Heating and air-conditioning technicians need to read the current in a live cable without cutting it or switching the plant off. They want a handheld clamp meter for alternating current, from the few amps of a fan motor to the 600 A of a large feeder. It should also read voltage, resistance, microamps and temperature through test leads, warn of a live wire, and light the work in a dark cabinet. One hand opens it and passes it round the cable while the other holds a panel aside. When both hands are on the leads, the meter should hang on the steel cabinet.

It is used daily in dry plant rooms and carried in a tool pouch. Users expect a rotary selector. The cells must be common ones, and reached only with a tool. It is a mid-priced product, so cost matters, but not ahead of safety.

We make handheld test instruments, 50,000 of this one a year. Assembly is by hand on a bench line, so parts should go in from one side where possible. Moulds should open straight, with side movements only where nothing else works.

| Need | Target or limit |
|---|---|
| Cable that passes the jaws | 28 mm diameter |
| Current, in air up to 50 °C | 600 A for 10 minutes; 400 A without time limit |
| Safety (IEC 61010) | 600 V CAT III; 10.5 mm of air from hand to circuit |
| Enclosure | IP30 |
| Test leads | 4 mm shrouded safety plugs, 19 mm centres |
| Size, jaws closed, over everything | 260 x 85 x 50 mm |
| Mass with cells | 310 g at most |
| Thumb force, fully open | 25 N at most |
| Selector | six settings; 0.03 to 0.10 N m a click; bears 1 N m at its ends |

# The design

**What the brief turns into**

Three demands pull against each other. 600 A needs iron and copper, 310 g allows little of either, and 10.5 mm of air must separate the hand from a circuit that may sit at 600 V. The load cases are the coil's heat, the thumb on the opening lever, and a rough hand on the selector.

**Reading 600 A without cutting the cable**

1. *An iron core with a winding.* The cable is one turn and the winding 1,000, so 600 A gives 0.6 A. Into 1 ohm that is 1 mV per ampere. An air-cored coil of the same section and turns, on a path of about 180 mm, would be lighter but gives only about 0.12 mV per ampere at 50 Hz, which is poor for a fan motor.
2. *Core section 7 x 8 mm*, from 16 sheets of 0.5 mm electrical steel. The winding has 11.7 ohm, so it needs 0.6 x 12.7 = 7.6 V. About 94 per cent of the stack is iron, so the flux density is 7.6 / (4.44 x 50 x 1,000 x 56e-6 x 0.94) = 0.65 T. Stray flux should raise this to about 1.1 T. Half the section would then reach 2.2 T and saturate.
3. *Wire of 0.315 mm.* The loss at 600 A is 0.6² x 11.7 = 4.2 W. Wire of 0.4 mm would cut that by about 30 per cent, but adds some 30 g of copper and makes the coil 23 mm high in a 20.6 mm room. The model keeps the thinner wire, but its heat is too much, as the check shows.
4. *Jaws in flame-retardant polycarbonate*, because they bear the coil's heat. The case, which is cooler, is PC-ABS.

**Opening round a 28 mm cable**

5. *One jaw moves.* Two moving jaws would each swing half as far, but they need a linkage, and the coil's leads would flex at every reading. Here the coil sits in the fixed jaw and its leads stay still.
6. *A swing of 30 degrees.* The moving tip's inner corner is 65.5 mm from the pivot, and the open gap is 31.6 mm. A swing of 25 degrees would leave 25.9 mm, too little.
7. *The pivot belongs to the fixed jaw.* A 4 mm steel pin is pressed into two arms, each 2.2 mm thick, that straddle the moving jaw. Carried by the shells alone, the cores' alignment would depend on how the case closes. The shells only steady the pin's ends.
8. *The cores are the closing stop.* Their ends are ground, and rubber channels and sponge pads let them float so that both pairs of faces seat. A shroud on the moving tip enters the fixed one and covers the seam.
9. *A compression spring behind the lever*: 0.7 mm wire, 7.5 mm outside, 10 active coils, 34 mm free. Its rate is 80,000 x 0.7⁴ / (8 x 6.8³ x 10) = 0.76 N/mm, so it pushes with 7 N when fitted at 24.5 mm and about 13 N at full opening. Wire of 0.9 mm, 31 mm free, would push with 32 N there, and the thumb would need 29 N at the middle of the lever's ribs. The lever's heel meets a wall in the case at 30 degrees.

**Keeping 600 V away from the hand**

10. *Long ways round instead of seals.* Beside the board the shells' rims lap 2.8 mm. The keypad's mat reaches past the keys, and the battery door has skirts beside the cells. The guard stands 5 mm out from the neck, and a ridge on the moving jaw separates thumb from jaw.
11. *Two AAA cells behind a tool-only door.* AA cells would last longer but add over 20 g to a meter that is already heavy. The cells are at the common lead's potential, so two cross-head M3 screws, sunk in the door, hold it. Quarter-turn studs would have only an O-ring's friction against a firm fingertip. The screws turn in brass nuts, because a thread cut in the plastic would wear with each change of cells. The nuts sit in blind bosses, and the shortest air path from them to a cell, out under the door, is 1.9 + 2.5 + 6.2 + 2.8 = 13.4 mm. The screws aren't captive, so they can be dropped when the door is off; each still needs a retaining ring.
12. *Sockets deep in sleeves.* Each brass socket has a plastic collar round its neck, inside the plug's shroud.

**One board between display, selector and cells**

13. *Display, keys and selector all work on the board's front face*, and most other parts, which are not drawn, sit on its back, above the cells. Elastomeric strips connect the glass, carbon pills close the keys, and gold-plated wipers make the selector's contacts. None of these needs soldering.
14. *The click is symmetrical.* Two acetal arms pinch a twelve-pointed star on the shell from opposite sides. The end stops are a lug on the knob itself, so abuse does not reach the arms. At 1 N m the lug takes 1,000 / 12 = 83 N, or 5 MPa in shear.
15. *Hanging and seeing.* A 22 mm pot magnet is the highest thing on the back, 1.5 mm above the guard. The work light sits in a closed clear cup at the jaws' root. A brass strip in the fixed jaw's shoulder senses live wires.

**How each family is made at 50,000 a year**

- Shells, door, jaw halves, knob, disc, rotor, frame and bobbin: injection moulded, with draft and cored bosses. Slides are kept to the lamp hole and the bobbin's bore.
- Grips: a second shot of TPE, ending at a step in each shell.
- Window, light guide and lamp lens: polished moulds, with room left for each gate's stub.
- Keypad and core channels: pressed rubber.
- Laminations: 32 a meter, 1.6 million a year, so stamped, then bonded and ground.
- Wipers, cell contacts and jack tabs: progressive dies, with generous bend radii.
- Jack sockets: turned from brass bar and knurled; their collars are moulded round them.
- Board: FR4, drilled, plated and routed.
- Antenna: blanked from strip. Sponge pads and diffuser: cut on steel-rule dies.
- Return spring: coiled, with closed ends.
- Bought: pin, screws, nuts, washers, magnet, LED, LCD, elastomeric strips, carbon pills, cells, wire and resin.

**Order of assembly**

1. Bond the stacks. Wind and pot the coil, and slide it onto the fixed core.
2. Lay cores, pads and antenna in the jaw halves and weld each jaw by ultrasound. Slide the moving jaw, with its spring, between the arms and press in the pin.
3. Fit window, sockets, lamp and knob to the front shell and turn it on its face.
4. From above, screw the detent disc to the knob and lay in rotor, keypad, glass, backlight and strips. Screw down the board, with cell contacts and jack tabs already soldered to it, and screw the tabs to the sockets.
5. Lay in the jaws and solder their leads and the lamp's on the board's open back.
6. Press the door's nuts into the rear shell, screw the magnet to it and close the case with four screws. Add cells and door, and drive the door's two screws.

**Check against the brief**

The model below still lacks the Hall sensor, the slimmer core, the deeper brass in the sockets, the door screws' retaining rings and the circuit asked for here. Its release waits for them, save for the brass if the buyer exempts empty sockets.

- Cable of 28 mm: met, 31.6 mm gap.
- 600 A for 10 minutes, 400 A without limit: missed. In 50 °C air I estimate 100 to 110 °C at the coil after ten minutes on 600 A, and 91 to 99 °C on a steady 400 A. The polycarbonate bears about 120 °C. Left on 600 A the coil would pass that, and there is no cut-out. The jaw also gets too hot to touch. A Hall sensor in a gap of the core, with solid insulation for 600 V between the two, must replace the winding, and so end its heat. The gap, the sensor's place and its insulation have to be worked out; accuracy at a few amps and drain on the cells have to be tested.
- 600 V CAT III: missed at an empty socket, where the collar leaves 5.5 mm of air to the brass, not 10.5 mm. The brass must sit deeper, unless the buyer exempts empty sockets; that question is open. The rest is to be tested. Round a key the air path is about 10.8 mm, so moulding scatter has little to use, and the tolerances there have to be summed.
- IP30: to be tested.
- Test leads: met, 4 mm sockets at 19 mm centres.
- Size: met, 235 x 76 x 42 mm over grips, lever, knob and magnet.
- Mass: missed, about 348 g without the board's electronic parts. Core and copper are about a third of it. Without winding and resin 348 - 39 = 309 g remain, so the core must be slimmer too, to make room for those parts; its flux density has to be worked out.
- Thumb force: within 25 N for the spring alone. Its moment at full opening is 12.8 x 15.3 = 196 N mm, which takes 9 N at the outer end of the ribs, 12 N at their middle and 20 N at their inner end, on an arm of 10 mm. That leaves 5 N for friction and the jaw's weight, which must be worked out for the inner end. Whether the cores seat under so soft a spring has to be tested.
- Selector: six settings, met. Click torque to be tested, estimated at 0.06 to 0.08 N m. The 1 N m at the stops is also to be tested.
- Hanging: to be tested on painted sheet. The magnet is rated at 17 N in shear against 3.4 N of weight.
- Cells reached only with a tool: met, two cross-head screws hold the door, with 13.4 mm of air to the cells.
- Voltage, resistance, microamps, temperature, live-wire warning and work light: not shown. Their circuit isn't in the model yet and has to be designed, then tried.
- Daily use and the tool pouch: not shown. Drops, and wear of pivot and click, have to be tested.
- Cost: not costed. Parts, moulds and bench time have to be priced before release, the Hall sensor included.

design.py (build123d, millimetres) builds the pieces and their assembly, and ends with product, the parts list, where each made piece names the folder of its shop programs. Its other words: bodies: what moves as one, the first standing still; joins: how the copies of a body hold; joints: a tree, each at 0 in the pose drawn; holds_by: the pair that keeps a setting, or hand, or load; stops: copies that meet at the end of a range; followers: pushed along until they touch; springs: their two ends; cables: drawn only; order: each copy with the way it comes from, and how far; show: about six seconds of the product at work; stands: false if it is held, hung or bolted down; in_place: wound, tied or threaded where it sits; limbs: a latch, tab or flap that bends as part of its piece; yearly: how many are made in a year; spec: the ratings, loads, sizes and flows of such a product; turn: leaves its place by turning. Part 1 of 2:

FILE: design.py
"""Clamp meter, 600 A AC. Pieces are drawn with X across (lever at +X), Y from the base to the jaws, Z out of the front."""
import functools
import math

from build123d import *


# Case. Outlines are lists of corners (x, y, radius), anticlockwise; side is FRONT or REAR.
FRONT, REAR = 1, -1
HALF, WALL, RIB_T, SEAM, PLAY = 16.5, 2, 1.4, 0.2, 0.2
LIP, BASE_LIP, LIP_Y = 3, 1.2, 24  # beside the board the rims lap far enough for 10.5 mm of air from hand to circuit
CEILING, SIDE_WALL = HALF - WALL, {FRONT: 2.4, REAR: 2.8}
BODY_X, NECK_X, NECK_Y = 31.5, 27, 165  # widths
BODY = [(BODY_X, 0, 24), (BODY_X, 123, 25), (NECK_X, 137, 25), (NECK_X, 190, 12)]
CROWN = {FRONT: (5, 8, 3), REAR: (3, 4, 1)}  # draft, edge radius, further lean of the base
RAMP = {FRONT: (9, 16, 60), REAR: (21, 16, 135)}  # the faces fall away toward the base: from y, angle, radius
GRIP_Y, GRIP_SUNK, GRIP_PROUD, GRIP_LAND = 121, 0.6, 0.4, 1.2
GRIP_EDGE = {FRONT: [(28, 9, 20), (28, 66, 1), (29.4, 68, 1), (29.4, 130, 0)], REAR: [(26.8, 7, 19), (26.8, 130, 0)]}
GROOVE_Y, GROOVE_PITCH, GROOVE_W, GROOVE_H, GROOVE_PLACES = 106.8, 4.25, 2.1, 0.35, 22
GUARD_X = BODY_X + GRIP_PROUD + GROOVE_H
# Guard, head and lamp hood: half width, from y, to y, corner radius, height, draft, edge radius
HEAD = {FRONT: [(GUARD_X, 158, 169.5, 4, 15.5, 3, 3), (28, 160, 182, 5, 18.8, 3, 3), (7, 164.5, 182.5, 4, 22.3, 1.5, 2.5)],
        REAR: [(GUARD_X, 158, 169.5, 4, 17.5, 2, 3), (28, 160, 182, 5, 14.3, 3, 2.5)]}
STEP_X, STEP_Y, STEP_H = 30.5, (165.5, 172.5), {FRONT: 14.7, REAR: 13.4}
PANEL, PANEL_Z = [(21.5, 12, 14), (21.5, 110, 3), (19.5, 113, 3), (19.5, 134, 3), (17, 137, 3), (17, 155, 4)], 17.3
PANEL_SEAM_Y, SLOT_Y, SLOT_Z = 89.4, 130.5, 9.8
LUG_AT, LUG_T = (-11, 155.5), 2.4  # the fixed jaw's anchor
POSTS, POST_D, SCREW_Z = [LUG_AT, (2, 155.5), (-20, 24), (20, 24)], 6.2, -4.6
CASE_SCREW, SMALL_SCREW = (2.9, 9.5), (2.2, 8)
CASE_PILOT, SMALL_PILOT, SCREW_CLEAR, WASHER_T = 2.3, 1.8, 3.3, 0.5
MAGNET_Y, MAGNET_D, MAGNET_T, MAGNET_Z, MAGNET_FLOOR = 109.5, 22, 6, -13, 2  # its face stands proud of guard and grips
BUTTRESS_X, SOUND_HOLES = -4, (2.4, 5, 1.5)  # circle, count and diameter of the holes
LAMP_Y, LAMP_Z, LAMP_D = 181.4, 17, 3
LENS_D, LENS_L, LENS_RIM, LED_SEAT = 6, 10, (7, 1.2), 5.5  # a closed cup that insulates the lamp
LENS_FLAT = 3.05  # the gate's stub stands on this flat of the rim

# Jaws
LENGTH, JAW_X, JAW_Z, JAW_WALL, JAW_ROOM, JAW_SEAM, JAW_EDGE = 234, 32, 9.5, 1.8, 7.8, 0.15, 1.2
WELD_LIP, WELD_Z = 0.7, 0.6  # the step joint between the halves
RIDGE_H, RIDGE_ANGLE, RIDGE_LAND = 0.4, 70, 0.05  # its energy director
ROOT_Y, THROAT_X, THROAT_Y = 161, 17.5, (185.5, 219.5)
JOINT_X, TIP_X = 13, -1.2  # where the cores meet: beside the pivot, past the coil, and inside the fixed tip
SHROUD, SHROUD_Z, SHROUD_T = (-2.4, 220.9, 231), 7, 1.1  # it hides the moving core's end, and enters the fixed tip
SHROUD_LEAD = (1, 0.6)  # a chamfer on its inner lip, which swings close by the fixed core's floating end
SOCKET_X, SOCKET_Y = -2.7, (220.6, 232.2)
PIVOT, PIN_D, PIN_L, SWING = (19, 159), 4, 28, 30
PIN_HOLE, PIN_SEAT = 4.05, 3.98  # reamed: the moving jaw turns on the pin, which is tight in the fixed one
HEEL = [(25, 142, 2), (36, 138, 2.5)]
LEVER = [(JOINT_X + JAW_SEAM, 155, 5), *HEEL]
LEVER_TIP, LEVER_ROOT = (45, 142.5), (33, 161.3)
LEVER_RIBBED, LEVER_RIBS, LEVER_RIB_H = [(42.4, 146.4), (35.9, 157.4)], 3, 2
BARRIER = [(36.5, 162.3, 1.8), (36.5, 166.5, 1.8), (JAW_X, 167.3, 1)]
MARK_X, MARK_Y, MARK_W, MARK_H = (21, 27), 199, 3.4, 0.7  # arrows by which the wire is centred
LEVER_MOUTH, BARRIER_CORING = (10, 29, 136, 162.5), (28, 34.8, 163.5, 165.4)
ARM_Z, ARM_X, ARM_Y, ARM_BEVEL = 12, 24.2, 189, (182, 10.8)  # the bevel ends in a blunt nose
ARM = [(-ARM_X, ROOT_Y + 0.5, 5), (JOINT_X + 1.2, ROOT_Y + 0.5, 1.2), (15, 154.5, 4), (23, 154.5, 4), (ARM_X, 163, 10), (ARM_X, ARM_Y, 2),
       *[(s * (THROAT_X + 0.5), y, 0.8) for s, y in ((1, ARM_Y), (1, THROAT_Y[0] - 0.5), (-1, THROAT_Y[0] - 0.5), (-1, ARM_Y))], (-ARM_X, ARM_Y, 2)]
CORE_X, CORE_W, CORE_LOW, CORE_HIGH, SHEET, SHEETS = 27.5, 7, 170, 229.5, 0.5, 16
CORE_Y = CORE_LOW + CORE_W / 2, CORE_HIGH - CORE_W / 2
CORE_Z = SHEET * SHEETS / 2
CHANNEL_T, CHANNEL_X, STACK_PLAY = 0.8, 5.5, 0.3
CORE_FLOAT, PAD, PAD_Y = 0.3, (7, 10, 3), 196  # the cores float, so that both ends seat
COIL_X, BOBBIN_L, BARREL, FLANGE_T, BUILD, JACKET_T, COIL_Z = -4.3, 30, (9.4, 10.6), 1, 4.6, 0.5, 10.6
COIL = [size + 2 * BUILD for size in BARREL]
ANTENNA, ANTENNA_AT, ANTENNA_TURN, LEAD_X, LEAD_D = (7, 8, 0.3), (-20, 214.8), -32, -21, 1.3
SPRING_Y, SPRING_X, SPRING_D, SPRING_WIRE, CRADLE = 146.5, (6.5, 31), 7.5, 0.7, 2
SEAT_R = SPRING_D / 2 + 0.4

# Selector
KNOB_Y, KNOB_D, KNOB_Z, KNOB_TOP, SERRATIONS = 119.5, 34, 17.5, 22.2, 48
OFF, CLICK, POSITIONS = 165, 30, 6  # off, amps, volts, ohms, microamps, temperature
SHAFT_D, SHAFT_FLATS, STOP_R, STOP_D = 7, 5, 12, 4.5
DISC_Z, DISC_T, SOCKET, HUB_D, DISC_BAR = 11.1, 3.2, 1.8, 9.6, (5, 1.3)
STAR_R, NOTCH_R, CREST_R = 8.5, 6.8, 0.3  # the flanks meet in crests, so the knob finds no rest between two clicks
DETENT_X, DETENT_L, DETENT_T, BUMP_R, BUMP_AT = 8.4, 15.8, 1.6, 1, 6.8  # a notch holds each arm 1.2 aside, a crest 2.6
DRIVE_PINS, DRIVE_D = [(0, -8.5), (0, 8.5)], 3
ROTOR_Z, ROTOR_D, STUD_D, STUD_HEAD = 9.6, 34, 1.4, (2.2, 0.5)
WIPER_T, WIPER_W, FINGER_W, FINGER_PITCH, WIPER_STUDS = 0.15, 5, 1.4, 3, [(-1.3, 1.5), (1.3, 1.5)]
WIPERS = [Rot(0, 0, turn) * Pos(r, -7.5, ROTOR_Z) * Rot(0, 180, 0) for turn in (0, 180) for r in (6.2, 12.2)]

# Board, display, keys and jacks
BOARD_Z, BOARD_T = 6, 1.6
BOARD_TOP = BOARD_Z + BOARD_T
BOARD = [(27, 28.5, 2), (27, 120, 5), (14, 137.5, 2), (4, 137.5, 1), (4, 150.5, 1), (-23, 150.5, 1), (-23, 135, 5),
         (-27, 120, 5), (-27, 28.5, 2)]
BOARD_SCREWS, BUZZER = [(x, y) for x in (-23, 23) for y in (42.5, 89, KNOB_Y)], (19, 105)
SCREW_HOLE, PEG_HOLE, LEG_SLOT, TAB_HOLE, WIRE_HOLE = 2.5, 2.3, (0.5, 5.2), 2, 0.8  # the plated slots leave 0.1 a side for solder
WIRE_PADS = {name: (x, 147.3) for name, x in (("antenna", -19), ("coil a", -16.5), ("coil b", -13.5), ("lamp +", -7), ("lamp -", -4))}
LCD_Y, LCD, LCD_LEDGE, GLASS_T, VIEW = 66, (40, 36), 3, 1.3, (35, 28)
LCD_Z = CEILING - 2 * GLASS_T
STRIP, STRIP_H, STRIP_Y = (36, 2.4), 6.6, 16.6
GUIDE, GUIDE_Z, GUIDE_T, PRISMS, PRISM_PITCH, FILM_T = (38, 27), 9.2, 2.5, 17, 2, 0.15
BACKLIGHTS = [(-18, -6), (-18, 6)]
FRAME, FRAME_Z, FRAME_PEGS = (43, 39.4), LCD_Z + 0.7, [(-20, -16), (20, 16)]
WINDOW, WINDOW_Z, WINDOW_T = (39, 44), 16.2, 1.5
GATE_W, GATE_LAP, GATE_ROOM = 5, 1.5, 0.55  # shell and frame have pockets for the gate stubs of window and light guide
KEY_Y, KEY_PITCH, KEY_D, KEY_TOP, KEY_TRAVEL, MAT, PILL = 95, 12.5, 7, 18, 0.5, (40, 15, 1), (4, 0.5)  # the mat puts 10.5 mm of air between finger and board
KEYS = [(k * KEY_PITCH, KEY_Y) for k in (-1, 0, 1)]
# For 4 mm shrouded safety plugs (IEC 61010-031) at 19 mm centres
JACKS, JACK_BORE, SHROUD_D = [(-9.5, 18), (9.5, 18)], 4, 8.6
JACK_D, JACK_L, JACK_DEPTH, JACK_Z, SLEEVE_FLOOR = 6, 19, 13, -6, 1.6
KNURL_L, SPIGOT_D, SPIGOT_L = 2.5, 4.8, SLEEVE_FLOOR + PLAY  # the tab is clamped on the spigot, metal on metal
NECK_D, NECK_L, COLLAR_D, COLLAR_L = 5.2, 3, 6.4, 8.5  # the collar is moulded round the knurled neck, and keeps fingers 5.5 mm from the metal
TAB_T, TAB_W, TAB_REACH, TAB_LEG = 0.5, 7, 13.5, 1.6
TAB_Z = JACK_Z - SPIGOT_L - TAB_T

CELL_D, CELL_L, CELL_Z, BAY_Y, CELL_PITCH = 10.3, 44.3, -9.3, 61, 11.8
BAY, BAY_Z, BAY_WALL, POLE_X = (48.8, 23), -4, 1.6, 15
CONTACT_T, CONTACT_W, CONTACT_RISE, LEG_W, LEG_L = 0.3, 6, 1.6, 5, 2.6
CELL_YS = [BAY_Y - CELL_PITCH / 2, BAY_Y + CELL_PITCH / 2]
CONTACT_X = CELL_L / 2 + CONTACT_RISE
LEG_SLOTS = [(s * (CONTACT_X - CONTACT_T / 2), y) for y in CELL_YS for s in (-1, 1)]
DOOR_X, DOOR_Y, DOOR_T, TONGUES, TONGUE_W = 26, (40, 96), 1.6, (-12, 12), 8
SKIRT_Y, SKIRT_Z, SKIRT_T = (43, 80), -6.5, 1  # the skirts put 10.5 mm of air between hand and cells
DOOR_Z = DOOR_T - HALF
LEDGE_Z = DOOR_Z + DOOR_T
TONGUE_TIP = DOOR_Y[0] - 1.8, LEDGE_Z + 0.4
DOOR_SCREWS, HEAD_BORE, HEAD_SUNK = [(17, 83.5), (-17, 83.5)], 6, 2.5  # sunk heads: only a screwdriver turns them
NUT = 5, 5  # across and long, in a blind boss that insulates it
DOOR_SEAT = HEAD_SUNK + 1.6 - HALF

UP = (Align.CENTER, Align.CENTER, Align.MIN)


def tan(degrees):
    return math.tan(math.radians(degrees))


def both_sides(corners):
    return corners + [(-x, y, r) for x, y, r in reversed(corners)]


def box(x0, x1, y0, y1, r=0):
    return [(x0, y0, r), (x1, y0, r), (x1, y1, r), (x0, y1, r)]


def centred(size, x=0, y=0, r=0):
    return box(x - size[0] / 2, x + size[0] / 2, y - size[1] / 2, y + size[1] / 2, r)


def outline(corners, inset=0):
    """The face within the corners, drawn in by inset."""
    ends, arcs = [], []
    for a, b, c in zip(corners[-1:] + corners, corners, corners[1:] + corners[:1]):
        u, v = (Vector(b[:2]) - Vector(a[:2])).normalized(), (Vector(c[:2]) - Vector(b[:2])).normalized()
        corner = Vector(b[:2]) + Vector(0, 0, inset).cross(u + v) / (1 + u.dot(v))
        reach = b[2] and max(b[2] - inset * math.copysign(1, u.cross(v).Z), 0) * tan(u.get_angle(v) / 2)
        ends += [corner - u * reach, corner + v * reach]
        if reach:
            arcs.append(Edge.make_tangent_arc(ends[-2], u, ends[-1]))
    face = Face(Wire(arcs + [Edge.make_line(p, q) for p, q in zip(ends[1::2], ends[2::2] + ends[:1])]))
    return face if face.normal_at().Z > 0 else -face


def slab(corners, z0, z1, taper=0, edge=0, inset=0):
    """An outline extruded from z0 to z1, narrowing by the taper, its far edge rounded."""
    base = Plane((0, 0, z0), z_dir=(0, 0, z1 - z0))
    with BuildPart() as part:
        extrude(Pos(0, 0, z0) * outline(corners, inset), abs(z1 - z0), base.z_dir)
        if taper:
            draft(part.faces().sort_by(Axis.Z)[1:-1], base, taper)
        if edge:
            fillet(part.faces().sort_by(Axis(base.origin, base.z_dir))[-1].edges(), edge)
    return part.part


def rib(corners, root, tip):
    """A drafted rib that has its outline at the tip."""
    return slab(corners, root, tip, 0.6, inset=-abs(tip - root) * tan(0.6))


def peg(at, d, z0, z1, taper=0):
    """A boss, pin or bore from z0 to z1, d across at z1."""
    plane = Plane((*at, z0), z_dir=(0, 0, z1 - z0))
    if taper:
        return Solid.make_cone(d / 2 + abs(z1 - z0) * tan(taper), d / 2, abs(z1 - z0), plane)
    return Solid.make_cylinder(d / 2, abs(z1 - z0), plane)


def flatted(d, flats, z0, z1):
    return peg((0, 0), d, z0, z1) & slab(centred((flats, 2 * d)), z0, z1)


def across(corners, width):
    """A side view (y, z, radius) extruded across X."""
    return Plane.YZ * slab(corners, -width / 2, width / 2)


def cut(*shapes):
    add(shapes, mode=Mode.SUBTRACT)


# ---- Case
@functools.cache
def case_body(side, inset=0):
    taper, edge, lean = CROWN[side]
    y, slope, radius = RAMP[side]
    height = HALF - min(inset, WALL)
    side_view = [(-y, height - 2 * y * tan(slope), 0), (y, height, radius), (LENGTH, height, 0), (LENGTH, -1, 0), (-y, -1, 0)]
    top = both_sides([(x, y or lean, r) for x, y, r in BODY])
    with BuildPart() as body:
        loft([Pos(0, 0, side * SEAM) * outline(both_sides(BODY), inset),
              Pos(0, 0, side * (height + 1)) * outline(top, inset + (height + 1) * tan(taper))], ruled=True)
        add(across([(y, side * z, r) for y, z, r in side_view], 100), mode=Mode.INTERSECT)
        rim = [e for e in body.edges() if min(abs(v.Z) for v in e.vertices()) > 5]
        fillet([e for e in rim if e.bounding_box().size.X < BODY_X], edge - inset)
        split(bisect_by=Plane.XZ.offset(-NECK_Y))
    return body.part


@functools.cache
def case_form(side, inset=0):
    with BuildPart() as form:
        add(case_body(side, inset))
        for x, y0, y1, r, height, taper, edge in HEAD[side]:
            add(slab(box(-x, x, y0, y1, r), side * SEAM, side * (height - min(inset, WALL)), taper, max(edge - inset, 0.5), inset))
    return form.part


def grip_zone(side, y):
    with BuildPart() as zone:
        add(slab(box(-40, 40, -5, y), 0, side * 20))
        cut(slab(both_sides(GRIP_EDGE[side]), 0, side * 20))
    return zone.part


def jaw_slots(side):
    """The room that lever, jaws and pivot arms take from a shell."""
    slot = [(24.5, SLOT_Y, 0), (45, SLOT_Y, 0), (45, 195, 0), (-45, 195, 0), (-45, NECK_Y - 0.5, 0), (21, NECK_Y - 0.5, 0), (21, 138, 0)]
    return [slab(slot, 0, side * SLOT_Z, 1), slab(ARM, side * (SLOT_Z - 1), side * (ARM_Z + 0.3), 1, inset=-0.3)]


def spring_seats():
    x0, x1 = SPRING_X
    return Solid.make_cylinder(SEAT_R, x1 - x0, Plane((x0, SPRING_Y, 0), z_dir=(1, 0, 0)))


def spring_cradle(play=0):
    """Here the front shell's wall goes on past the seam, and backs the spring's whole end while the case is open."""
    plan = box(SPRING_X[0] - RIB_T, SPRING_X[0] + CRADLE, SPRING_Y - 5.5, SPRING_Y + 5.5)
    return slab(plan, SEAM, PLAY - SEAT_R - play, 0.6, inset=-play)


def pocket_wall(side):
    """The wall behind the lever: it stops the heel and seats the spring."""
    a, b = (Vector(PIVOT) + (Vector(p[:2]) - Vector(PIVOT)).rotate(Axis.Z, -SWING) for p in HEEL)
    y0, y1, x = SLOT_Y - 0.2, SPRING_Y - 6.5, SPRING_X[0]
    x0, x1 = (a.X + (b.X - a.X) * (y - a.Y) / (b.Y - a.Y) for y in (y0, y1))
    y2, post = SPRING_Y + 5.5, POSTS[1]
    wall = [(BODY_X, y0), (x0, y0), (x1, y1), (x + CRADLE, y1), (x + CRADLE, y2), (post[0] + 1.4, post[1]), (post[0], post[1] - 1.4),
            (x - RIB_T, y2), (x - RIB_T, y1 - RIB_T), (x1 - 0.6, y1 - RIB_T), (x0 - 0.6, y0 - RIB_T), (BODY_X, y0 - RIB_T)]
    return rib([(*p, 0) for p in wall], side * (CEILING + 0.5), side * SEAM)


def shell(side):
    with BuildPart() as part:
        add(case_form(side))
        add(slab(box(-STEP_X, STEP_X, *STEP_Y, 2), side * SEAM, side * STEP_H[side], 3, 1))
        cut(grip_zone(side, GRIP_Y + GRIP_LAND) - case_body(side, GRIP_SUNK))
        cut(case_form(side, SIDE_WALL[side]) - pocket_wall(side))
        cut(*jaw_slots(side), spring_seats())
        add(peg(PIVOT, 2 * PIN_D, side * 20, side * (ARM_Z + PLAY), 1) & case_form(side, 1))
        cut(peg(PIVOT, PIN_HOLE + 0.1, 0, side * (PIN_L / 2 + 0.5)), peg(PIVOT, PIN_D, side * ARM_Z, side * (ARM_Z + 0.7), 45))
    return part.part


def rim(inset, z0, short=0):
    """The rim's step, which ends at the lever's slot and at the guard."""
    right, left = SLOT_Y - 3.5 - short, 155.5 - short
    with BuildPart() as part:
        add(slab(both_sides(BODY), z0, LIP, 1, inset=inset))
        add(slab([(-40, -5, 0), (40, -5, 0), (40, right, 0), (0, right, 0), (0, left, 0), (-40, left, 0)], z0, LIP), mode=Mode.INTERSECT)
        cut(across([(-5, BASE_LIP, 0), (LIP_Y + short, BASE_LIP, 0), (LIP_Y + short + 2, 2 * LIP, 0), (-5, 2 * LIP, 0)], 100))
    return part.part


def front_recesses():
    return [peg(at, SHROUD_D - 0.4, PANEL_Z + 1, JACK_Z + KNURL_L, 0.6) for at in JACKS] + [peg(at, JACK_D - 0.1, 0, JACK_Z) for at in JACKS]


def lamp_hole():
    return Pos(0, LAMP_Y, LAMP_Z) * Rot(-90, 0, 0) * (peg((0, 0), LENS_D + PLAY, -3, 0) + peg((0, 0), LENS_RIM[0] + PLAY, 0, 36))


def display_ribs():
    """They locate glass and frame, so that the display is stacked in the shell as it lies on its face."""
    plans = [centred((FRAME[0] + 3.4, 1.2), 0, s * 9) for s in (-1, 1)] + [centred((1.2, FRAME[1] + 3.4), s * 12) for s in (-1, 1)]
    with BuildPart() as ribs:
        add([rib(plan, CEILING + 0.5, FRAME_Z - 2.5) for plan in plans])
        cut(*[rib(centred((w + 2 * PLAY, h + 2 * PLAY)), BOARD_TOP, z) for (w, h), z in ((LCD, CEILING), (FRAME, FRAME_Z + 0.1))])
    return Pos(0, LCD_Y) * ribs.part


def star():
    teeth = [Vector(STAR_R if k % 2 else NOTCH_R, 0).rotate(Axis.Z, k * CLICK / 2) for k in range(720 // CLICK)]
    return [(p.X, p.Y + KNOB_Y, CREST_R * (k % 2)) for k, p in enumerate(teeth)]

@functools.cache
def make_front_shell():
    root, knob = CEILING + 0.5, (0, KNOB_Y)
    with BuildPart() as part:
        add(shell(FRONT))
        cut(rim(1.75, 0))
        add(slab(both_sides(PANEL), root, PANEL_Z, edge=0.4))
        cut(slab(centred((2 * BODY_X, 1), 0, PANEL_SEAM_Y), HALF + PLAY, 20))
        add(spring_cradle() - rib(centred((5, 2 * SEAT_R), SPRING_X[0] + 2.5, SPRING_Y), -HALF, SEAM))
        add([peg(at, POST_D, root, -LUG_T, 0.6) for at in POSTS] + [peg(LUG_AT, POST_D + 2, root, LUG_T, 0.6)])
        add([peg(at, 4.8, root, BOARD_TOP, 0.6) for at in BOARD_SCREWS])
        add([peg(at, SHROUD_D + 2.8, root, JACK_Z - SLEEVE_FLOOR, 0.6) for at in JACKS])
        add([rib(centred((1.2, MAT[1] - 5), k * KEY_PITCH / 2, KEY_Y), root, BOARD_TOP + 0.75 * MAT[2]) for k in (-3, -1, 1, 3)])
        add([display_ribs(), slab(star(), root, DISC_Z + DISC_BAR[1] + PLAY)])
        cut(*[peg(at, CASE_PILOT - 0.2, -LUG_T, CEILING, 0.5) for at in POSTS])
        cut(*[peg(at, SMALL_PILOT - 0.1, BOARD_TOP, CEILING, 0.5) for at in BOARD_SCREWS])
        cut(*front_recesses(), lamp_hole(), *[peg(at, SPIGOT_D + PLAY, 0, -HALF) for at in JACKS])
        cut(peg(knob, SHAFT_D + 0.3, 0, 20), peg(knob, HUB_D + 0.6, DISC_Z, CEILING), *[peg(at, KEY_D + 0.6, root - 1, 20) for at in KEYS])
        cut(slab(centred(VIEW, 0, LCD_Y, 1), root - 1, 20), slab(centred(WINDOW, 0, LCD_Y, 3), WINDOW_Z, 20, inset=-0.15))
        cut(slab(centred((GATE_W + 2, 2 * GATE_LAP), 0, LCD_Y + WINDOW[1] / 2 - GATE_LAP), WINDOW_Z - GATE_ROOM, WINDOW_Z, inset=-0.15))
        with BuildSketch(Pos(*knob, PANEL_Z)):  # groove for the knob's stop lug
            short = math.degrees(PLAY / STOP_R)
            SlotArc(Edge.make_circle(STOP_R, start_angle=OFF - CLICK * (POSITIONS - 1) + short, end_angle=OFF - short), STOP_D + 2 * PLAY)
        extrude(amount=-1.5, mode=Mode.SUBTRACT)
        with BuildSketch(Pos(*knob, PANEL_Z)):  # position ticks
            with PolarLocations(KNOB_D / 2 + 1.2, POSITIONS, OFF, -CLICK * POSITIONS):
                Rectangle(1.8, 0.8)
        extrude(amount=-0.3, mode=Mode.SUBTRACT)
    return part.part


def skirt_slots(z):
    y0, y1 = SKIRT_Y[0], SKIRT_Y[1] + 2
    return [slab(box(*sorted((s * BAY[0] / 2, s * DOOR_X)), y0 - PLAY, y1), -HALF, z, 0.6) for s in (-1, 1)]


def rear_recesses():
    return [slab(centred((2 * DOOR_X, BAY[1]), 0, BAY_Y), -HALF, BAY_Z, 0.6), slab(box(-DOOR_X, DOOR_X, *DOOR_Y, 3), -20, DOOR_Z), *skirt_slots(BAY_Z),
            peg((0, MAGNET_Y), MAGNET_D + 2 * PLAY, -20, MAGNET_Z, 0.6), *[peg(at, 6, -20, SCREW_Z, 0.6) for at in POSTS],
            *[slab(centred((TONGUE_W + 0.6, 5), x, DOOR_Y[0] + 2.5), -HALF, LEDGE_Z) for x in TONGUES],
            *[peg(at, HEAD_BORE + 3.6, -HALF, DOOR_SEAT) for at in DOOR_SCREWS],
            *[peg(at, NUT[0] - 0.1, -HALF, DOOR_SEAT + NUT[1]) for at in DOOR_SCREWS]]


@functools.cache
def make_rear_shell():
    root, within = -CEILING - 0.5, case_form(REAR, 1)
    with BuildPart() as part:
        add(shell(REAR))
        add(rim(1.88, -SEAM, 2 * PLAY) - slab(both_sides(BODY), -1, LIP, inset=SIDE_WALL[REAR]))
        add([peg(at, 9, -HALF, top, 0.6) & within for at, top in zip(POSTS, (-LUG_T, -LUG_T, 1, 1))])  # by the jacks they sleeve the posts
        add(slab(box(-BODY_X, BODY_X, DOOR_Y[0] - 1.2, DOOR_Y[1] + 1.2), root, LEDGE_Z) & within)
        add(slab(centred((BAY[0], BAY[1] + 2 * BAY_WALL), 0, BAY_Y), root, BAY_Z + BAY_WALL, 0.6))
        add([peg(at, d, root, DOOR_SEAT + z, 0.6) for at in DOOR_SCREWS for d, z in ((HEAD_BORE + 6.2, 1.6), (NUT[0] + 3.2, NUT[1] + 1.6))])
        add(peg((0, MAGNET_Y), MAGNET_D + 3.4, root, MAGNET_Z + MAGNET_FLOOR, 0.6))
        add(rib(box(BUTTRESS_X, SPRING_X[0] - 1, SPRING_Y - 0.5, SPRING_Y + 0.5), root, -1))  # buttress behind the spring
        cut(*[slab(centred((5, CONTACT_W + 1), s * (BAY[0] / 2 - 2), y), BAY_Z - 0.1, 0) for s in (-1, 1) for y in CELL_YS])
        backs = [box(*sorted((s * CONTACT_X, s * (BODY_X - 2.4))), y - 0.6, y + 0.6) for s in (-1, 1) for y in CELL_YS]
        add([rib(plan, LEDGE_Z, LIP) for plan in backs])  # these ribs, and not the solder, bear the contacts' spring
        cut(*rear_recesses(), spring_cradle(PLAY), *[peg(at, SCREW_CLEAR, -HALF, 0) for at in POSTS])
        cut(*[peg(at, POST_D + 2 * PLAY, 2, -LUG_T, 0.6) for at in POSTS[1:]], peg((0, MAGNET_Y), 4.5, -HALF, 0))
        with Locations((*BUZZER, -HALF)), PolarLocations(*SOUND_HOLES[:2]):
            Cylinder(SOUND_HOLES[2] / 2, WALL, align=UP, mode=Mode.SUBTRACT)
        add(rib(centred((34, 1), 0, BAY_Y), BAY_Z + 0.5, CELL_Z - 1))
        cut(*[slab(centred((TONGUE_W + 0.6, 4), x, DOOR_Y[0]), -CEILING, LEDGE_Z) for x in TONGUES])
        with BuildSketch(Plane.XY.offset(BAY_Z)):  # plus and minus
            with Locations([(s * POLE_X, y) for s in (-1, 1) for y in CELL_YS]):
                Rectangle(5, 1)
            with Locations((POLE_X, CELL_YS[0]), (-POLE_X, CELL_YS[1])):
                Rectangle(1, 5)
        extrude(amount=0.3, mode=Mode.SUBTRACT)
    return part.part


@functools.cache
def grip_form(side):
    """The outside of a grip: a plain collar, then grooves in groups of four."""
    with BuildPart() as lands:
        add(slab(box(-40, 40, -5, 130), -20, 20))
        cut(*[slab(centred((80, GROOVE_W), 0, GROOVE_Y - k * GROOVE_PITCH), -20, 20) for k in range(GROOVE_PLACES) if k % 5 != 4])
        add(case_body(side, -GRIP_PROUD - GROOVE_H), mode=Mode.INTERSECT)
    with BuildPart() as part:
        add([case_body(side, -GRIP_PROUD), lands.part])
        add(grip_zone(side, GRIP_Y), mode=Mode.INTERSECT)
    return part.part


def grip(side):
    with BuildPart() as part:
        add(grip_form(side))
        cut(case_body(side, GRIP_SUNK))
    return part.part


def make_front_grip():
    return grip(FRONT)


def make_rear_grip():
    return grip(REAR)


def make_window():
    with BuildPart() as part:
        add(slab(centred(WINDOW, r=3), 0, WINDOW_T, edge=0.3))
    return part.part


def make_lamp_lens():
    rim_d, rim_t = LENS_RIM
    with BuildPart() as part:
        add([peg((0, 0), rim_d, 0, rim_t), peg((0, 0), LENS_D - 0.1, 0, -LENS_L, 0.5)])
        fillet(part.edges().sort_by(Axis.Z)[-1], 0.5)
        cut(slab(box(-rim_d, rim_d, LENS_FLAT, rim_d), 0, rim_t))
        cut(peg((0, 0), LAMP_D + 0.1, -LENS_L, 0, 0.5), peg((0, 0), LAMP_D + 0.85, -LENS_L, 1 - LED_SEAT, 0.5))
    return part.part


# ---- Jaws
def jaw(tip, joint):
    """A jaw's outline at +X, over the shoulder and down the throat, with its end faces at tip and joint."""
    return [(JAW_X, 219.2, 34), (10.5, LENGTH, 18), (tip, LENGTH, 0), (tip, THROAT_Y[1], 0), (6, THROAT_Y[1], 3.5),
            (THROAT_X, 211.6, 19.5), (THROAT_X, THROAT_Y[0], 2), (joint, THROAT_Y[0], 0)]


def core(hand):
    """A core's outline at +X; hand is 1 for the moving jaw and -1 for the fixed one."""
    tip, joint = hand * TIP_X, hand * JOINT_X
    x, low, high = CORE_X - CORE_W, CORE_LOW + CORE_W, CORE_HIGH - CORE_W
    return [(joint, CORE_LOW, 0), (CORE_X, CORE_LOW, 8), (CORE_X, 216.8, 29.5), (9.1, CORE_HIGH, 13.5), (tip, CORE_HIGH, 0),
            (tip, high, 0), (6.9, high, 6.5), (x, 213.2, 22.5), (x, low, 1), (joint, low, 0)]


def fixed_outline(tip):
    joint = JAW_SEAM - JOINT_X
    return [(-x, y, r) for x, y, r in reversed([(JAW_X, ROOT_Y, 12), *jaw(tip, joint), (joint, ROOT_Y, 0)])]


JAW = jaw(JAW_SEAM, JOINT_X + JAW_SEAM)
MOVING = LEVER + [(LEVER_TIP[0] - 0.7, LEVER_TIP[1] - 0.35, 2.5), (JAW_X, LEVER_ROOT[1], 5)] + JAW
FIXED = fixed_outline(JAW_SEAM)


def ribbed_lever():
    first, last = map(Vector, LEVER_RIBBED)
    out, steps = (last - first).normalized().cross(Vector(0, 0, LEVER_RIB_H / 2)), 2 * LEVER_RIBS - 1
    waves = [first + (last - first) * (k / steps) + out * (1 if k % 2 else -1) for k in range(steps + 1)]
    return LEVER + [(*LEVER_TIP, 2)] + [(p.X, p.Y, 1.5) for p in waves] + [(*LEVER_ROOT, 0.8)] + BARRIER + JAW


def core_notches(side):
    return [rib(centred((8, CORE_W + 2 * PLAY), x, y), -side * 2, side * (CORE_Z + STACK_PLAY)) for x, y in zip((JOINT_X, TIP_X), CORE_Y)]


def tip_hollow(side, hand):
    """The inside of the moving jaw's shroud, or the fixed jaw's socket for it."""
    if hand < 0:
        return slab(box(SOCKET_X, 2, *SOCKET_Y), 0, side * JAW_ROOM, 1)
    x, low, high, (run, drop) = SHROUD[0], SHROUD[1] + SHROUD_T, SHROUD[2] - SHROUD_T, SHROUD_LEAD
    plan = [(x - run, low - 2 * drop, 0), (x + run, low, 0), (JAW_SEAM, low, 0), (JAW_SEAM, high, 0), (x - run, high, 0)]
    return slab(plan, 0, side * (SHROUD_Z - SHROUD_T), 1)


def coil_room(side):
    x0, x1, y0, y1 = JAW_WALL - ARM_X, JOINT_X - JAW_SEAM - JAW_WALL, ROOT_Y + JAW_WALL + 0.3, THROAT_Y[0] - JAW_WALL
    section = [(y0 - 1, 0, 0), (y1, 0, 0), (y1 - 0.2, side * COIL_Z, 3), (y0 - 1, side * COIL_Z, 0)]  # rounded under the arms' bevel
    stop = rib(box(x0 - 1, COIL_X - BOBBIN_L / 2 - CORE_FLOAT, CORE_Y[0] - 0.6, CORE_Y[0] + 0.6), side * ARM_Z, 0)
    return (slab(box(x0, x1, y0, y1), 0, side * COIL_Z, 1) & across(section, 60)) - stop


def wire_slot():
    return slab(centred((3 * LEAD_D + 0.5, 5), LEAD_X, ROOT_Y + 1), -LEAD_D / 2 - 0.1, LEAD_D / 2 + 0.1)


def energy_director(plain):
    """A ridge along the rear half's tongue. It starts the ultrasonic weld's melt, and is drawn into the front half."""
    middle, flank, top = (WELD_LIP + JAW_WALL) / 2, RIDGE_ANGLE / 2, WELD_Z + RIDGE_H
    foot = RIDGE_H * tan(flank) + RIDGE_LAND / 2
    return slab(plain, WELD_Z, top, flank, inset=middle - foot) - slab(plain, WELD_Z, top, -flank, inset=middle + foot)


def jaw_half(body, plain, side, hand):
    def handed(shape):
        return shape if hand > 0 else shape.mirror(Plane.YZ)

    room = slab(plain, 0, side * JAW_ROOM, 1, inset=JAW_WALL)
    ribs = [box(THROAT_X - 1, JAW_X, y - 0.6, y + 0.6) for y in (PAD_Y - 7, PAD_Y + 7)] + [box(11, 12.2, 208, LENGTH)]
    mark = [(MARK_X[0], MARK_Y, 0), (MARK_X[1], MARK_Y - MARK_W / 2, 0), (MARK_X[1], MARK_Y + MARK_W / 2, 0)]
    seat = [slab(core(hand), 0, side * (CORE_Z + CHANNEL_T + PLAY), 0.6, inset=-CHANNEL_T - CORE_FLOAT)]
    if hand < 0 and side == REAR:  # a way for the antenna's lead
        seat.append(slab(core(hand), 0, side * JAW_Z, inset=(CORE_W - LEAD_D) / 2 - PLAY))
    with BuildPart() as part:
        add(body)
        add(handed(slab(mark, side * JAW_Z, side * (JAW_Z + MARK_H))))
        cut(room - [handed(rib(r, side * JAW_Z, side * 1.5) - seat) for r in ribs], tip_hollow(side, hand))
        if side == FRONT:  # the step joint
            cut(slab(plain, 0, WELD_Z, inset=WELD_LIP))
        else:
            add(slab(plain, -JAW_SEAM, WELD_Z, inset=WELD_LIP + 0.02) - slab(plain, -1, 2, inset=JAW_WALL))
            add(energy_director(plain))
        cut(*core_notches(side))
    return part.part


def lever_hollows(side):
    """The mouth that takes the spring, and the coring of the barrier."""
    return [slab(box(*plan), -side * 2, side * JAW_ROOM, 0.6) for plan in (LEVER_MOUTH, BARRIER_CORING)]


def moving_jaw(side):
    x, (px, py) = SPRING_X[1], PIVOT
    web = [(px - 1.1, py, 0), (x - 1.6, SPRING_Y + 4.5, 0), (x + 0.6, SPRING_Y + 4.5, 0), (px + 1.1, py, 0)]  # from hub to seat
    with BuildPart() as part:
        shroud = slab(box(SHROUD[0], 1, *SHROUD[1:]), side * JAW_SEAM, side * SHROUD_Z, 1)
        add(jaw_half(slab(ribbed_lever(), side * JAW_SEAM, side * JAW_Z, 1, JAW_EDGE) + shroud, MOVING, side, 1))
        cut(*lever_hollows(side))
        add(rib(box(x - CRADLE + 0.2, x + 1.4, SPRING_Y - 5, SPRING_Y + 5), side * JAW_ROOM, side * (0 if side == REAR else WELD_Z)))
        add(rib(box(x + 1, LEVER_RIBBED[0][0] - 2.4, SPRING_Y - 0.6, SPRING_Y + 0.6), side * JAW_ROOM, side * 1.5))  # from seat to thumb
        add(rib(web, side * JAW_ROOM, side * 1.5))
        add([peg(PIVOT, 2 * PIN_D, side * JAW_ROOM, 0, 0.6), peg(PIVOT, 2 * PIN_D + 1, side * JAW_Z, side * (SLOT_Z - PLAY))])  # hub and thrust ring
        cut(spring_seats(), peg(PIVOT, PIN_HOLE, -HALF, HALF))
    return part.part


def fixed_jaw(side):
    y, z = ARM_BEVEL
    with BuildPart() as body:
        add(slab(FIXED, side * JAW_SEAM, side * JAW_Z, 1, JAW_EDGE))
        add(slab(FIXED, side * JAW_SEAM, side * (SLOT_Z + 0.1), 1) & slab(ARM, side * JAW_ROOM, side * ARM_Z))
        end = rib(box(JOINT_X - 1, JOINT_X - JAW_SEAM, ROOT_Y, THROAT_Y[0]), side * SLOT_Z, side * JAW_SEAM)  # under the arm the draft is reversed
        add([slab(ARM, side * SLOT_Z, side * ARM_Z), end & slab(ARM, 0, side * ARM_Z)])
        bevel = [(y, ARM_Z), (ARM_Y - 1, z), (ARM_Y, SLOT_Z + 0.2), (ARM_Y, ARM_Z)]
        cut(across([(u, side * v, 0) for u, v in bevel][::side], 60))
        add(slab(box(LUG_AT[0] - 5, LUG_AT[0] + 5, LUG_AT[1] - 4.8, ROOT_Y + 0.8), side * JAW_SEAM, side * LUG_T))
    with BuildPart() as part:
        add(jaw_half(body.part, fixed_outline(-SOCKET_X), side, -1))
        add(peg(LUG_AT, POST_D + 3, 0, side * LUG_T))
        cut(peg(LUG_AT, POST_D + 2 * PLAY, -3, 3), peg(PIVOT, PIN_SEAT, -HALF, HALF))
        cut(coil_room(side), wire_slot())
    return part.part


def make_moving_jaw_front():
    return moving_jaw(FRONT)


def make_moving_jaw_rear():
    return moving_jaw(REAR)


def make_fixed_jaw_front():
    return fixed_jaw(FRONT)


def make_fixed_jaw_rear():
    return fixed_jaw(REAR)


def lamination(hand):
    with BuildPart() as part:
        extrude(outline(core(hand)), SHEET)
    return part.part


def make_lamination():
    return lamination(-1)


def make_short_lamination():
    return lamination(1)


def make_core_channel():
    with BuildPart() as part:
        add(slab(core(1), -CORE_Z, CORE_Z + CHANNEL_T, inset=-CHANNEL_T))
        cut(slab(core(1), -CORE_Z, CORE_Z))
        add(slab(box(CHANNEL_X, 40, THROAT_Y[0], LENGTH), -10, 10), mode=Mode.INTERSECT)
    return part.part


def make_core_pad():
    with BuildPart() as part:
        extrude(outline(centred(PAD[:2], r=1)), PAD[2])
    return part.part


def bobbin_bore(end, past=0):
    """Half the bore, widening toward that end."""
    return Plane.YZ * rib(centred((CORE_W + PLAY, 2 * (CORE_Z + STACK_PLAY))), end * (BOBBIN_L / 2 + past), 0)


def coil_form(length):
    return across(centred(COIL, r=BUILD + 0.6), length)


def make_bobbin():
    with BuildPart() as part:
        add(slab(centred((BOBBIN_L - FLANGE_T, BARREL[0])), 0, BARREL[1] / 2, 0.6, 0.6))
        for s in (-1, 1):
            add(slab(centred((FLANGE_T, COIL[0]), s * (BOBBIN_L - FLANGE_T) / 2), 0, COIL[1] / 2, 0.5))
        cut(slab(centred((0.7, 1), FLANGE_T - BOBBIN_L / 2), BARREL[1] / 2, COIL[1]))  # groove for the winding's start
        mirror(about=Plane.XY)
        add(coil_form(BOBBIN_L), mode=Mode.INTERSECT)
        cut(bobbin_bore(-1), bobbin_bore(1))
    return part.part


def make_winding():
    # 13 layers of 80 turns at most. At 600 A, 1000 turns of 11.7 ohm give 0.6 A into a 1 ohm burden and lose 4.2 W;
    # the core carries 0.65 T at the coil, and 1.1 T with the stray flux. In air at 25 C the coil settles at 62 C on 400 A,
    # 87 C on 500 A and 125 C on 600 A, so the top of the range is for readings of ten minutes at most.
    # Even so the jaw gets too hot to touch, and a Hall sensor must replace the winding.
    with BuildPart() as part:
        add(coil_form(BOBBIN_L - 2 * FLANGE_T))
        cut(across(centred(BARREL, r=0.6), BOBBIN_L))
    return part.part

def make_coil_jacket():
    """Resin over winding and flanges: solid insulation against the core. Its square corners hold the leads' splices."""
    plan = centred([size + 2 * JACKET_T for size in COIL])
    with BuildPart() as part:
        add(across([(y, z, 1 if y < 0 else BUILD + 0.6 + JACKET_T) for y, z, _ in plan], BOBBIN_L))
        cut(coil_form(BOBBIN_L))
    return part.part

def make_antenna():
    with BuildPart() as part:
        extrude(outline(centred(ANTENNA[:2], r=1)), ANTENNA[2])
    return part.part


def make_spring():
    with BuildPart() as part:
        Cylinder(SPRING_D / 2, SPRING_X[1] - SPRING_X[0], align=UP)
        Hole(SPRING_D / 2 - SPRING_WIRE)
    return part.part


# ---- Selector
def make_knob():
    floor, crown, bar = KNOB_Z + 1.5, KNOB_TOP + 0.6, 4
    with BuildPart() as part:
        add(peg((0, 0), KNOB_D, KNOB_Z, KNOB_TOP, 1))
        fillet(part.edges().sort_by(Axis.Z)[-1], 1.3)
        with BuildSketch(Plane.XY.offset(KNOB_TOP)):  # serrated crown
            Circle(KNOB_D / 2 - 1.4)
            with PolarLocations(KNOB_D / 2 - 1.2, SERRATIONS):
                Circle(0.6, mode=Mode.SUBTRACT)
        extrude(amount=crown - KNOB_TOP)
        with BuildSketch(Pos(0, 0, crown) * Rot(0, 0, OFF)):  # finger wells beside the pointer bar
            Circle(KNOB_D / 2 - 3)
            Rectangle(KNOB_D, bar, mode=Mode.SUBTRACT)
        extrude(amount=floor - crown, taper=3, mode=Mode.SUBTRACT)
        cut(Rot(0, 0, OFF) * slab(box(5, KNOB_D / 2 - 2.5, -0.5, 0.5), crown - 0.4, crown))
        add([peg((0, 0), SHAFT_D, KNOB_Z, DISC_Z + DISC_T), flatted(SHAFT_D, SHAFT_FLATS, DISC_Z + DISC_T, DISC_Z + DISC_T - SOCKET)])
        add(Rot(0, 0, OFF) * peg((STOP_R, 0), STOP_D, KNOB_Z, PANEL_Z - 1.2))
        cut(peg((0, 0), SMALL_PILOT - 0.1, DISC_Z, KNOB_TOP - 1.5, 0.5))
    return part.part


def make_detent_disc():
    """Two straight arms on one spine pinch the shell's star from both sides, so that a click is as hard either way."""
    x, y, r, (wide, thick) = DETENT_X, -DETENT_L, DETENT_T / 2, DISC_BAR
    fork = both_sides([(x + r, y - r, 2.4), (x + r, BUMP_R, 0.5), (BUMP_AT - BUMP_R, BUMP_R, BUMP_R - 0.01), (BUMP_AT - BUMP_R, -BUMP_R, BUMP_R - 0.01),
                       (x - r, -BUMP_R, 0.3), (x - r, y + r, 0.8)])
    with BuildPart() as part:
        add([slab(fork, DISC_Z, DISC_Z + DISC_T), peg((0, 0), HUB_D, DISC_Z, DISC_Z + DISC_T)])
        add(slab(box(-wide / 2, wide / 2, y - r, DRIVE_PINS[1][1] + wide / 2, 0.5), DISC_Z, DISC_Z + thick))
        add([peg(at, DRIVE_D, DISC_Z, ROTOR_Z) for at in DRIVE_PINS])
        cut(flatted(SHAFT_D + PLAY, SHAFT_FLATS + PLAY, DISC_Z + DISC_T - SOCKET, HALF), peg((0, 0), SCREW_HOLE, 0, HALF))
    return part.part


def make_rotor(staked=True):
    head_d, head_t = STUD_HEAD
    neck = ROTOR_Z - WIPER_T
    with BuildPart() as part:
        add([peg((0, 0), ROTOR_D, ROTOR_Z, DISC_Z), peg((0, 0), 7, ROTOR_Z, BOARD_TOP + 2 * PLAY)])
        cut(peg((0, 0), 5, 0, HALF), *[peg(at, DRIVE_D + 0.3, 0, HALF) for at in DRIVE_PINS])
        studs = [tuple((place * Pos(*at)).position)[:2] for place in WIPERS for at in WIPER_STUDS]
        add([peg(at, STUD_D, ROTOR_Z, neck - (0 if staked else head_t * (head_d / STUD_D) ** 2)) for at in studs])
        if staked:
            add([peg(at, head_d, neck, neck - head_t) for at in studs])
    return part.part


def leaf_line(thick, radius, run, rise, back, height, tail):
    """Centre line (y, z) of a contact: flat for run, up at rise to a heel of that height, then down at back."""
    bend = radius + thick / 2
    apex = height - thick / 2 + bend * (math.cos(math.radians(back - rise) / 2) / math.cos(math.radians(back + rise) / 2) - 1)
    heel = run + (apex - thick / 2) / tan(rise)
    return [(0, thick / 2), (run, thick / 2), (heel, apex), (heel + tail, apex - tail * tan(back))]


def bent_strip(line, thick, radius, width):
    with BuildPart() as part:
        with BuildSketch(Plane.YZ):
            with BuildLine():
                FilletPolyline(line, radius=radius + thick / 2)
            trace(line_width=thick)
        extrude(amount=width / 2, both=True)
    return part.part


WIPER_R, CONTACT_R, TAB_R = 0.5, 1.2, 0.8
WIPER_LINE = leaf_line(WIPER_T, WIPER_R, 3.6, 13, 22, ROTOR_Z - BOARD_TOP, 1.2)
CONTACT_LINE = leaf_line(CONTACT_T, CONTACT_R, LEG_L + 3.9, 6.5, 25, CONTACT_RISE, 4)
TAB_LINE = [(-TAB_W / 2, TAB_T / 2), (TAB_REACH, TAB_T / 2), (TAB_REACH, BOARD_TOP + 1 - TAB_Z)]
FINGER_GAPS = [box(x, x + FINGER_PITCH - FINGER_W, 3, 20) for x in (FINGER_W / 2 + k * FINGER_PITCH / 2 for k in (-3, -1, 1))]


def make_wiper():
    with BuildPart() as part:
        add(bent_strip(WIPER_LINE, WIPER_T, WIPER_R, WIPER_W))
        cut(*[slab(gap, -1, 5) for gap in FINGER_GAPS], *[peg(at, STUD_D + PLAY, -1, 1) for at in WIPER_STUDS])
    return part.part


# ---- Board, display, keys and jacks
def make_board():
    with BuildPart() as part:
        with BuildSketch():
            add(outline(BOARD))
            for d, places in ((SCREW_HOLE, BOARD_SCREWS), (PEG_HOLE, [(x, LCD_Y + y) for x, y in FRAME_PEGS]),
                              (TAB_HOLE, [(x, y + TAB_REACH) for x, y in JACKS]), (WIRE_HOLE, WIRE_PADS.values())):
                with Locations(*places):
                    Circle(d / 2, mode=Mode.SUBTRACT)
            with Locations(*LEG_SLOTS):
                SlotOverall(LEG_SLOT[1], LEG_SLOT[0], 90, mode=Mode.SUBTRACT)
        extrude(amount=BOARD_T)
    return part.part


def make_display_frame():
    with BuildPart() as part:
        add(slab(centred(FRAME, r=1.5), BOARD_TOP, FRAME_Z, 0.6))
        add([peg(at, 2, BOARD_TOP, BOARD_Z - 0.4) for at in FRAME_PEGS])
        cut(*[rib(centred((w + 2 * PLAY, h + 2 * PLAY)), HALF, z) for (w, h), z in ((LCD, LCD_Z), (GUIDE, GUIDE_Z))])
        cut(*[rib(centred((STRIP[0] + 0.8, STRIP[1] + 0.5), 0, s * STRIP_Y), LCD_Z, BOARD_TOP) for s in (-1, 1)])
        cut(*[slab(centred((2.4, 4.4), *at), 0, HALF) for at in BACKLIGHTS])
        cut(rib(centred((2 * GATE_ROOM, GATE_W + 2), GUIDE[0] / 2 + PLAY), HALF, GUIDE_Z))
    return part.part


def make_light_guide():
    with BuildPart() as part:
        add(slab(centred(GUIDE), GUIDE_Z, GUIDE_Z + GUIDE_T))
        chamfer(part.edges().group_by(Axis.Z)[-1].sort_by(Axis.X)[0], 2)  # turns the lamps' light along the plate
        with BuildSketch(Plane.XZ):  # prisms, deeper away from the lamps: each throws an equal share up to the glass
            for k in range(PRISMS):
                with Locations((GUIDE[0] / 2 - (k + 1) * PRISM_PITCH, GUIDE_Z)):
                    RegularPolygon(GUIDE_T / (k + 4), 4)
        extrude(amount=GUIDE[1], both=True, mode=Mode.SUBTRACT)
    return part.part


def make_diffuser():
    with BuildPart() as part:
        extrude(outline(centred(GUIDE, r=1)), FILM_T)
    return part.part


def make_lcd():
    with BuildPart() as part:
        add([slab(centred((LCD[0], LCD[1] - 2 * LCD_LEDGE)), 0, GLASS_T), slab(centred(LCD), GLASS_T, 2 * GLASS_T)])
    return part.part


def make_elastomer_strip():
    with BuildPart() as part:
        Box(*STRIP, STRIP_H, align=UP)  # squeezed by 15 per cent
    return part.part


def make_keypad():
    r, top, mat, foot = KEY_D / 2, KEY_TOP - BOARD_TOP, MAT[2], KEY_TRAVEL + PILL[1]
    with BuildPart() as key:
        with BuildSketch(Plane.XZ):  # plunger, web and key
            Polygon((0, foot), (PILL[0] / 2, foot), (2.3, 2), (r - 0.2, 2), (r + 1.2, 0.7), (r + 1.2, 0), (r + 2, 0), (r + 2, mat),
                    (r + 1.6, mat), (r, 2.5), (r - 0.1, top - 0.5), (r - 0.6, top), (0, top), align=None)
        revolve(axis=Axis.Z)
    with BuildPart() as part:
        add(slab(centred(MAT[:2], r=1.5), 0, mat))
        with Locations([(x, 0) for x, _ in KEYS]):
            Hole(r + 1.8)
            add(key.part)
    return part.part


def make_jack_socket():
    r, point = JACK_D / 2, (JACK_BORE - 3) / 2 / tan(59)
    with BuildPart() as part:
        with BuildSketch(Plane.XZ):  # tapped M3 behind the bore, and knurled above the spigot
            Polygon((1.5, 0), (SPIGOT_D / 2, 0), (SPIGOT_D / 2, SPIGOT_L), (r, SPIGOT_L), (r, JACK_L - NECK_L), (NECK_D / 2, JACK_L - NECK_L),
                    (NECK_D / 2, JACK_L), (JACK_BORE / 2 + 0.2, JACK_L), (JACK_BORE / 2, JACK_L - 0.2), (JACK_BORE / 2, JACK_L - JACK_DEPTH),
                    (1.5, JACK_L - JACK_DEPTH - point), align=None)
        revolve(axis=Axis.Z)
    return part.part


def make_jack_collar():
    r, bore, lean = COLLAR_D / 2, (JACK_BORE + PLAY) / 2, (COLLAR_L - NECK_L) * tan(1)
    with BuildPart() as part:
        with BuildSketch(Plane.XZ):  # neck and collar share the room between the plug's pin and its shroud
            Polygon((NECK_D / 2, 0), (r, 0), (r, NECK_L), (r - lean, COLLAR_L), (bore + lean, COLLAR_L), (bore, NECK_L), (NECK_D / 2, NECK_L), align=None)
        revolve(axis=Axis.Z)
    return part.part


def make_jack_tab():
    with BuildPart() as part:
        add(bent_strip(TAB_LINE, TAB_T, TAB_R, TAB_W))
        cut(peg((0, 0), SCREW_CLEAR, -1, 1), *[slab(box(x, x + TAB_W, 0, 20), BOARD_Z - TAB_Z, 30) for x in (TAB_LEG / 2, -TAB_LEG / 2 - TAB_W)])
    return part.part


# ---- Battery bay
def make_cell_contact():
    with BuildPart() as part:
        add(bent_strip(CONTACT_LINE, CONTACT_T, CONTACT_R, CONTACT_W))
        cut(*[slab(centred((CONTACT_W - LEG_W, 2 * LEG_L), s * CONTACT_W / 2), -1, 1) for s in (-1, 1)])
    return part.part


def make_battery_door():
    y0, x = DOOR_Y[0], DOOR_X - PLAY - SKIRT_T / 2 - 0.1
    tongue = [(y0 + PLAY, DOOR_Z, 0), (y0 + 3, DOOR_Z, 0), (y0 + 0.8, TONGUE_TIP[1], 0), (*TONGUE_TIP, 0),
              (TONGUE_TIP[0], 0.5 - CEILING, 0), (y0 + PLAY, PLAY - CEILING, 0)]
    with BuildPart() as part:
        add(slab(box(-DOOR_X, DOOR_X, *DOOR_Y, 3), DOOR_Z, -HALF, inset=PLAY))
        add([Pos(u, 0) * across(tongue, TONGUE_W) for u in TONGUES])
        add([rib(box(s * x - SKIRT_T / 2, s * x + SKIRT_T / 2, SKIRT_Y[0] + 2 * PLAY, SKIRT_Y[1]), DOOR_Z, SKIRT_Z) for s in (-1, 1)])
        add([peg(at, HEAD_BORE + 2.8, DOOR_Z, DOOR_SEAT) for at in DOOR_SCREWS])
        cut(*[peg(at, d, -HALF, z) for at in DOOR_SCREWS for d, z in ((HEAD_BORE, HEAD_SUNK - HALF), (SCREW_CLEAR, 0))])
    return part.part


# ---- Standard parts
def turned(*profile):
    with BuildPart() as part:
        with BuildSketch(Plane.XZ):
            Polygon((0, profile[0][1]), *profile, (0, profile[-1][1]), align=None)
        revolve(axis=Axis.Z)
    return part.part


def make_tapping_screw(d, length):
    with BuildPart() as part:
        add(turned((0.1 * d, -length), (d / 2, 0.8 * d - length), (d / 2, 0), (0.95 * d, 0), (0.95 * d, 0.48 * d), (0.62 * d, 0.83 * d)))
        cut(*[slab(centred(size), 0.45 * d, d) for size in ((d, 0.2 * d), (0.2 * d, d))])
    return part.part


def make_machine_screw(d, length, head_d, head_t):
    return turned((d / 2, -length), (d / 2, 0), (head_d / 2, 0), (head_d / 2, 0.6 * head_t), (0.3 * head_d, head_t))


def make_ring(bore, d, thick):
    with BuildPart() as part:
        Cylinder(d / 2, thick, align=UP)
        Hole(bore / 2)
    return part.part


def make_led():
    with BuildPart() as part:
        add([turned((1.9, 0), (1.9, 1), (1.5, 1), (1.5, 3.66), (1.1, 4.7), (0.15, 5.16)), slab(centred((3, 0.5)), -4, 0)])
    return part.part


POSE = Pos(0, 0, GUARD_X) * Rot(0, -90, 0)
FLIP = Rot(0, 180, 0)


def place(x=0, y=0, z=0):
    return POSE * Pos(x, y, z)


def at(x, y, z):
    return [-z, y, x + GUARD_X]


def way(x, y, z):
    return [-z, y, x]


if __name__ == "__main__":
    long, short, channel, pad, wiper = make_lamination(), make_short_lamination(), make_core_channel(), make_core_pad(), make_wiper()
    collar, nut, pill = make_jack_collar(), make_ring(3, *NUT), peg((0, 0), PILL[0], 0, PILL[1])
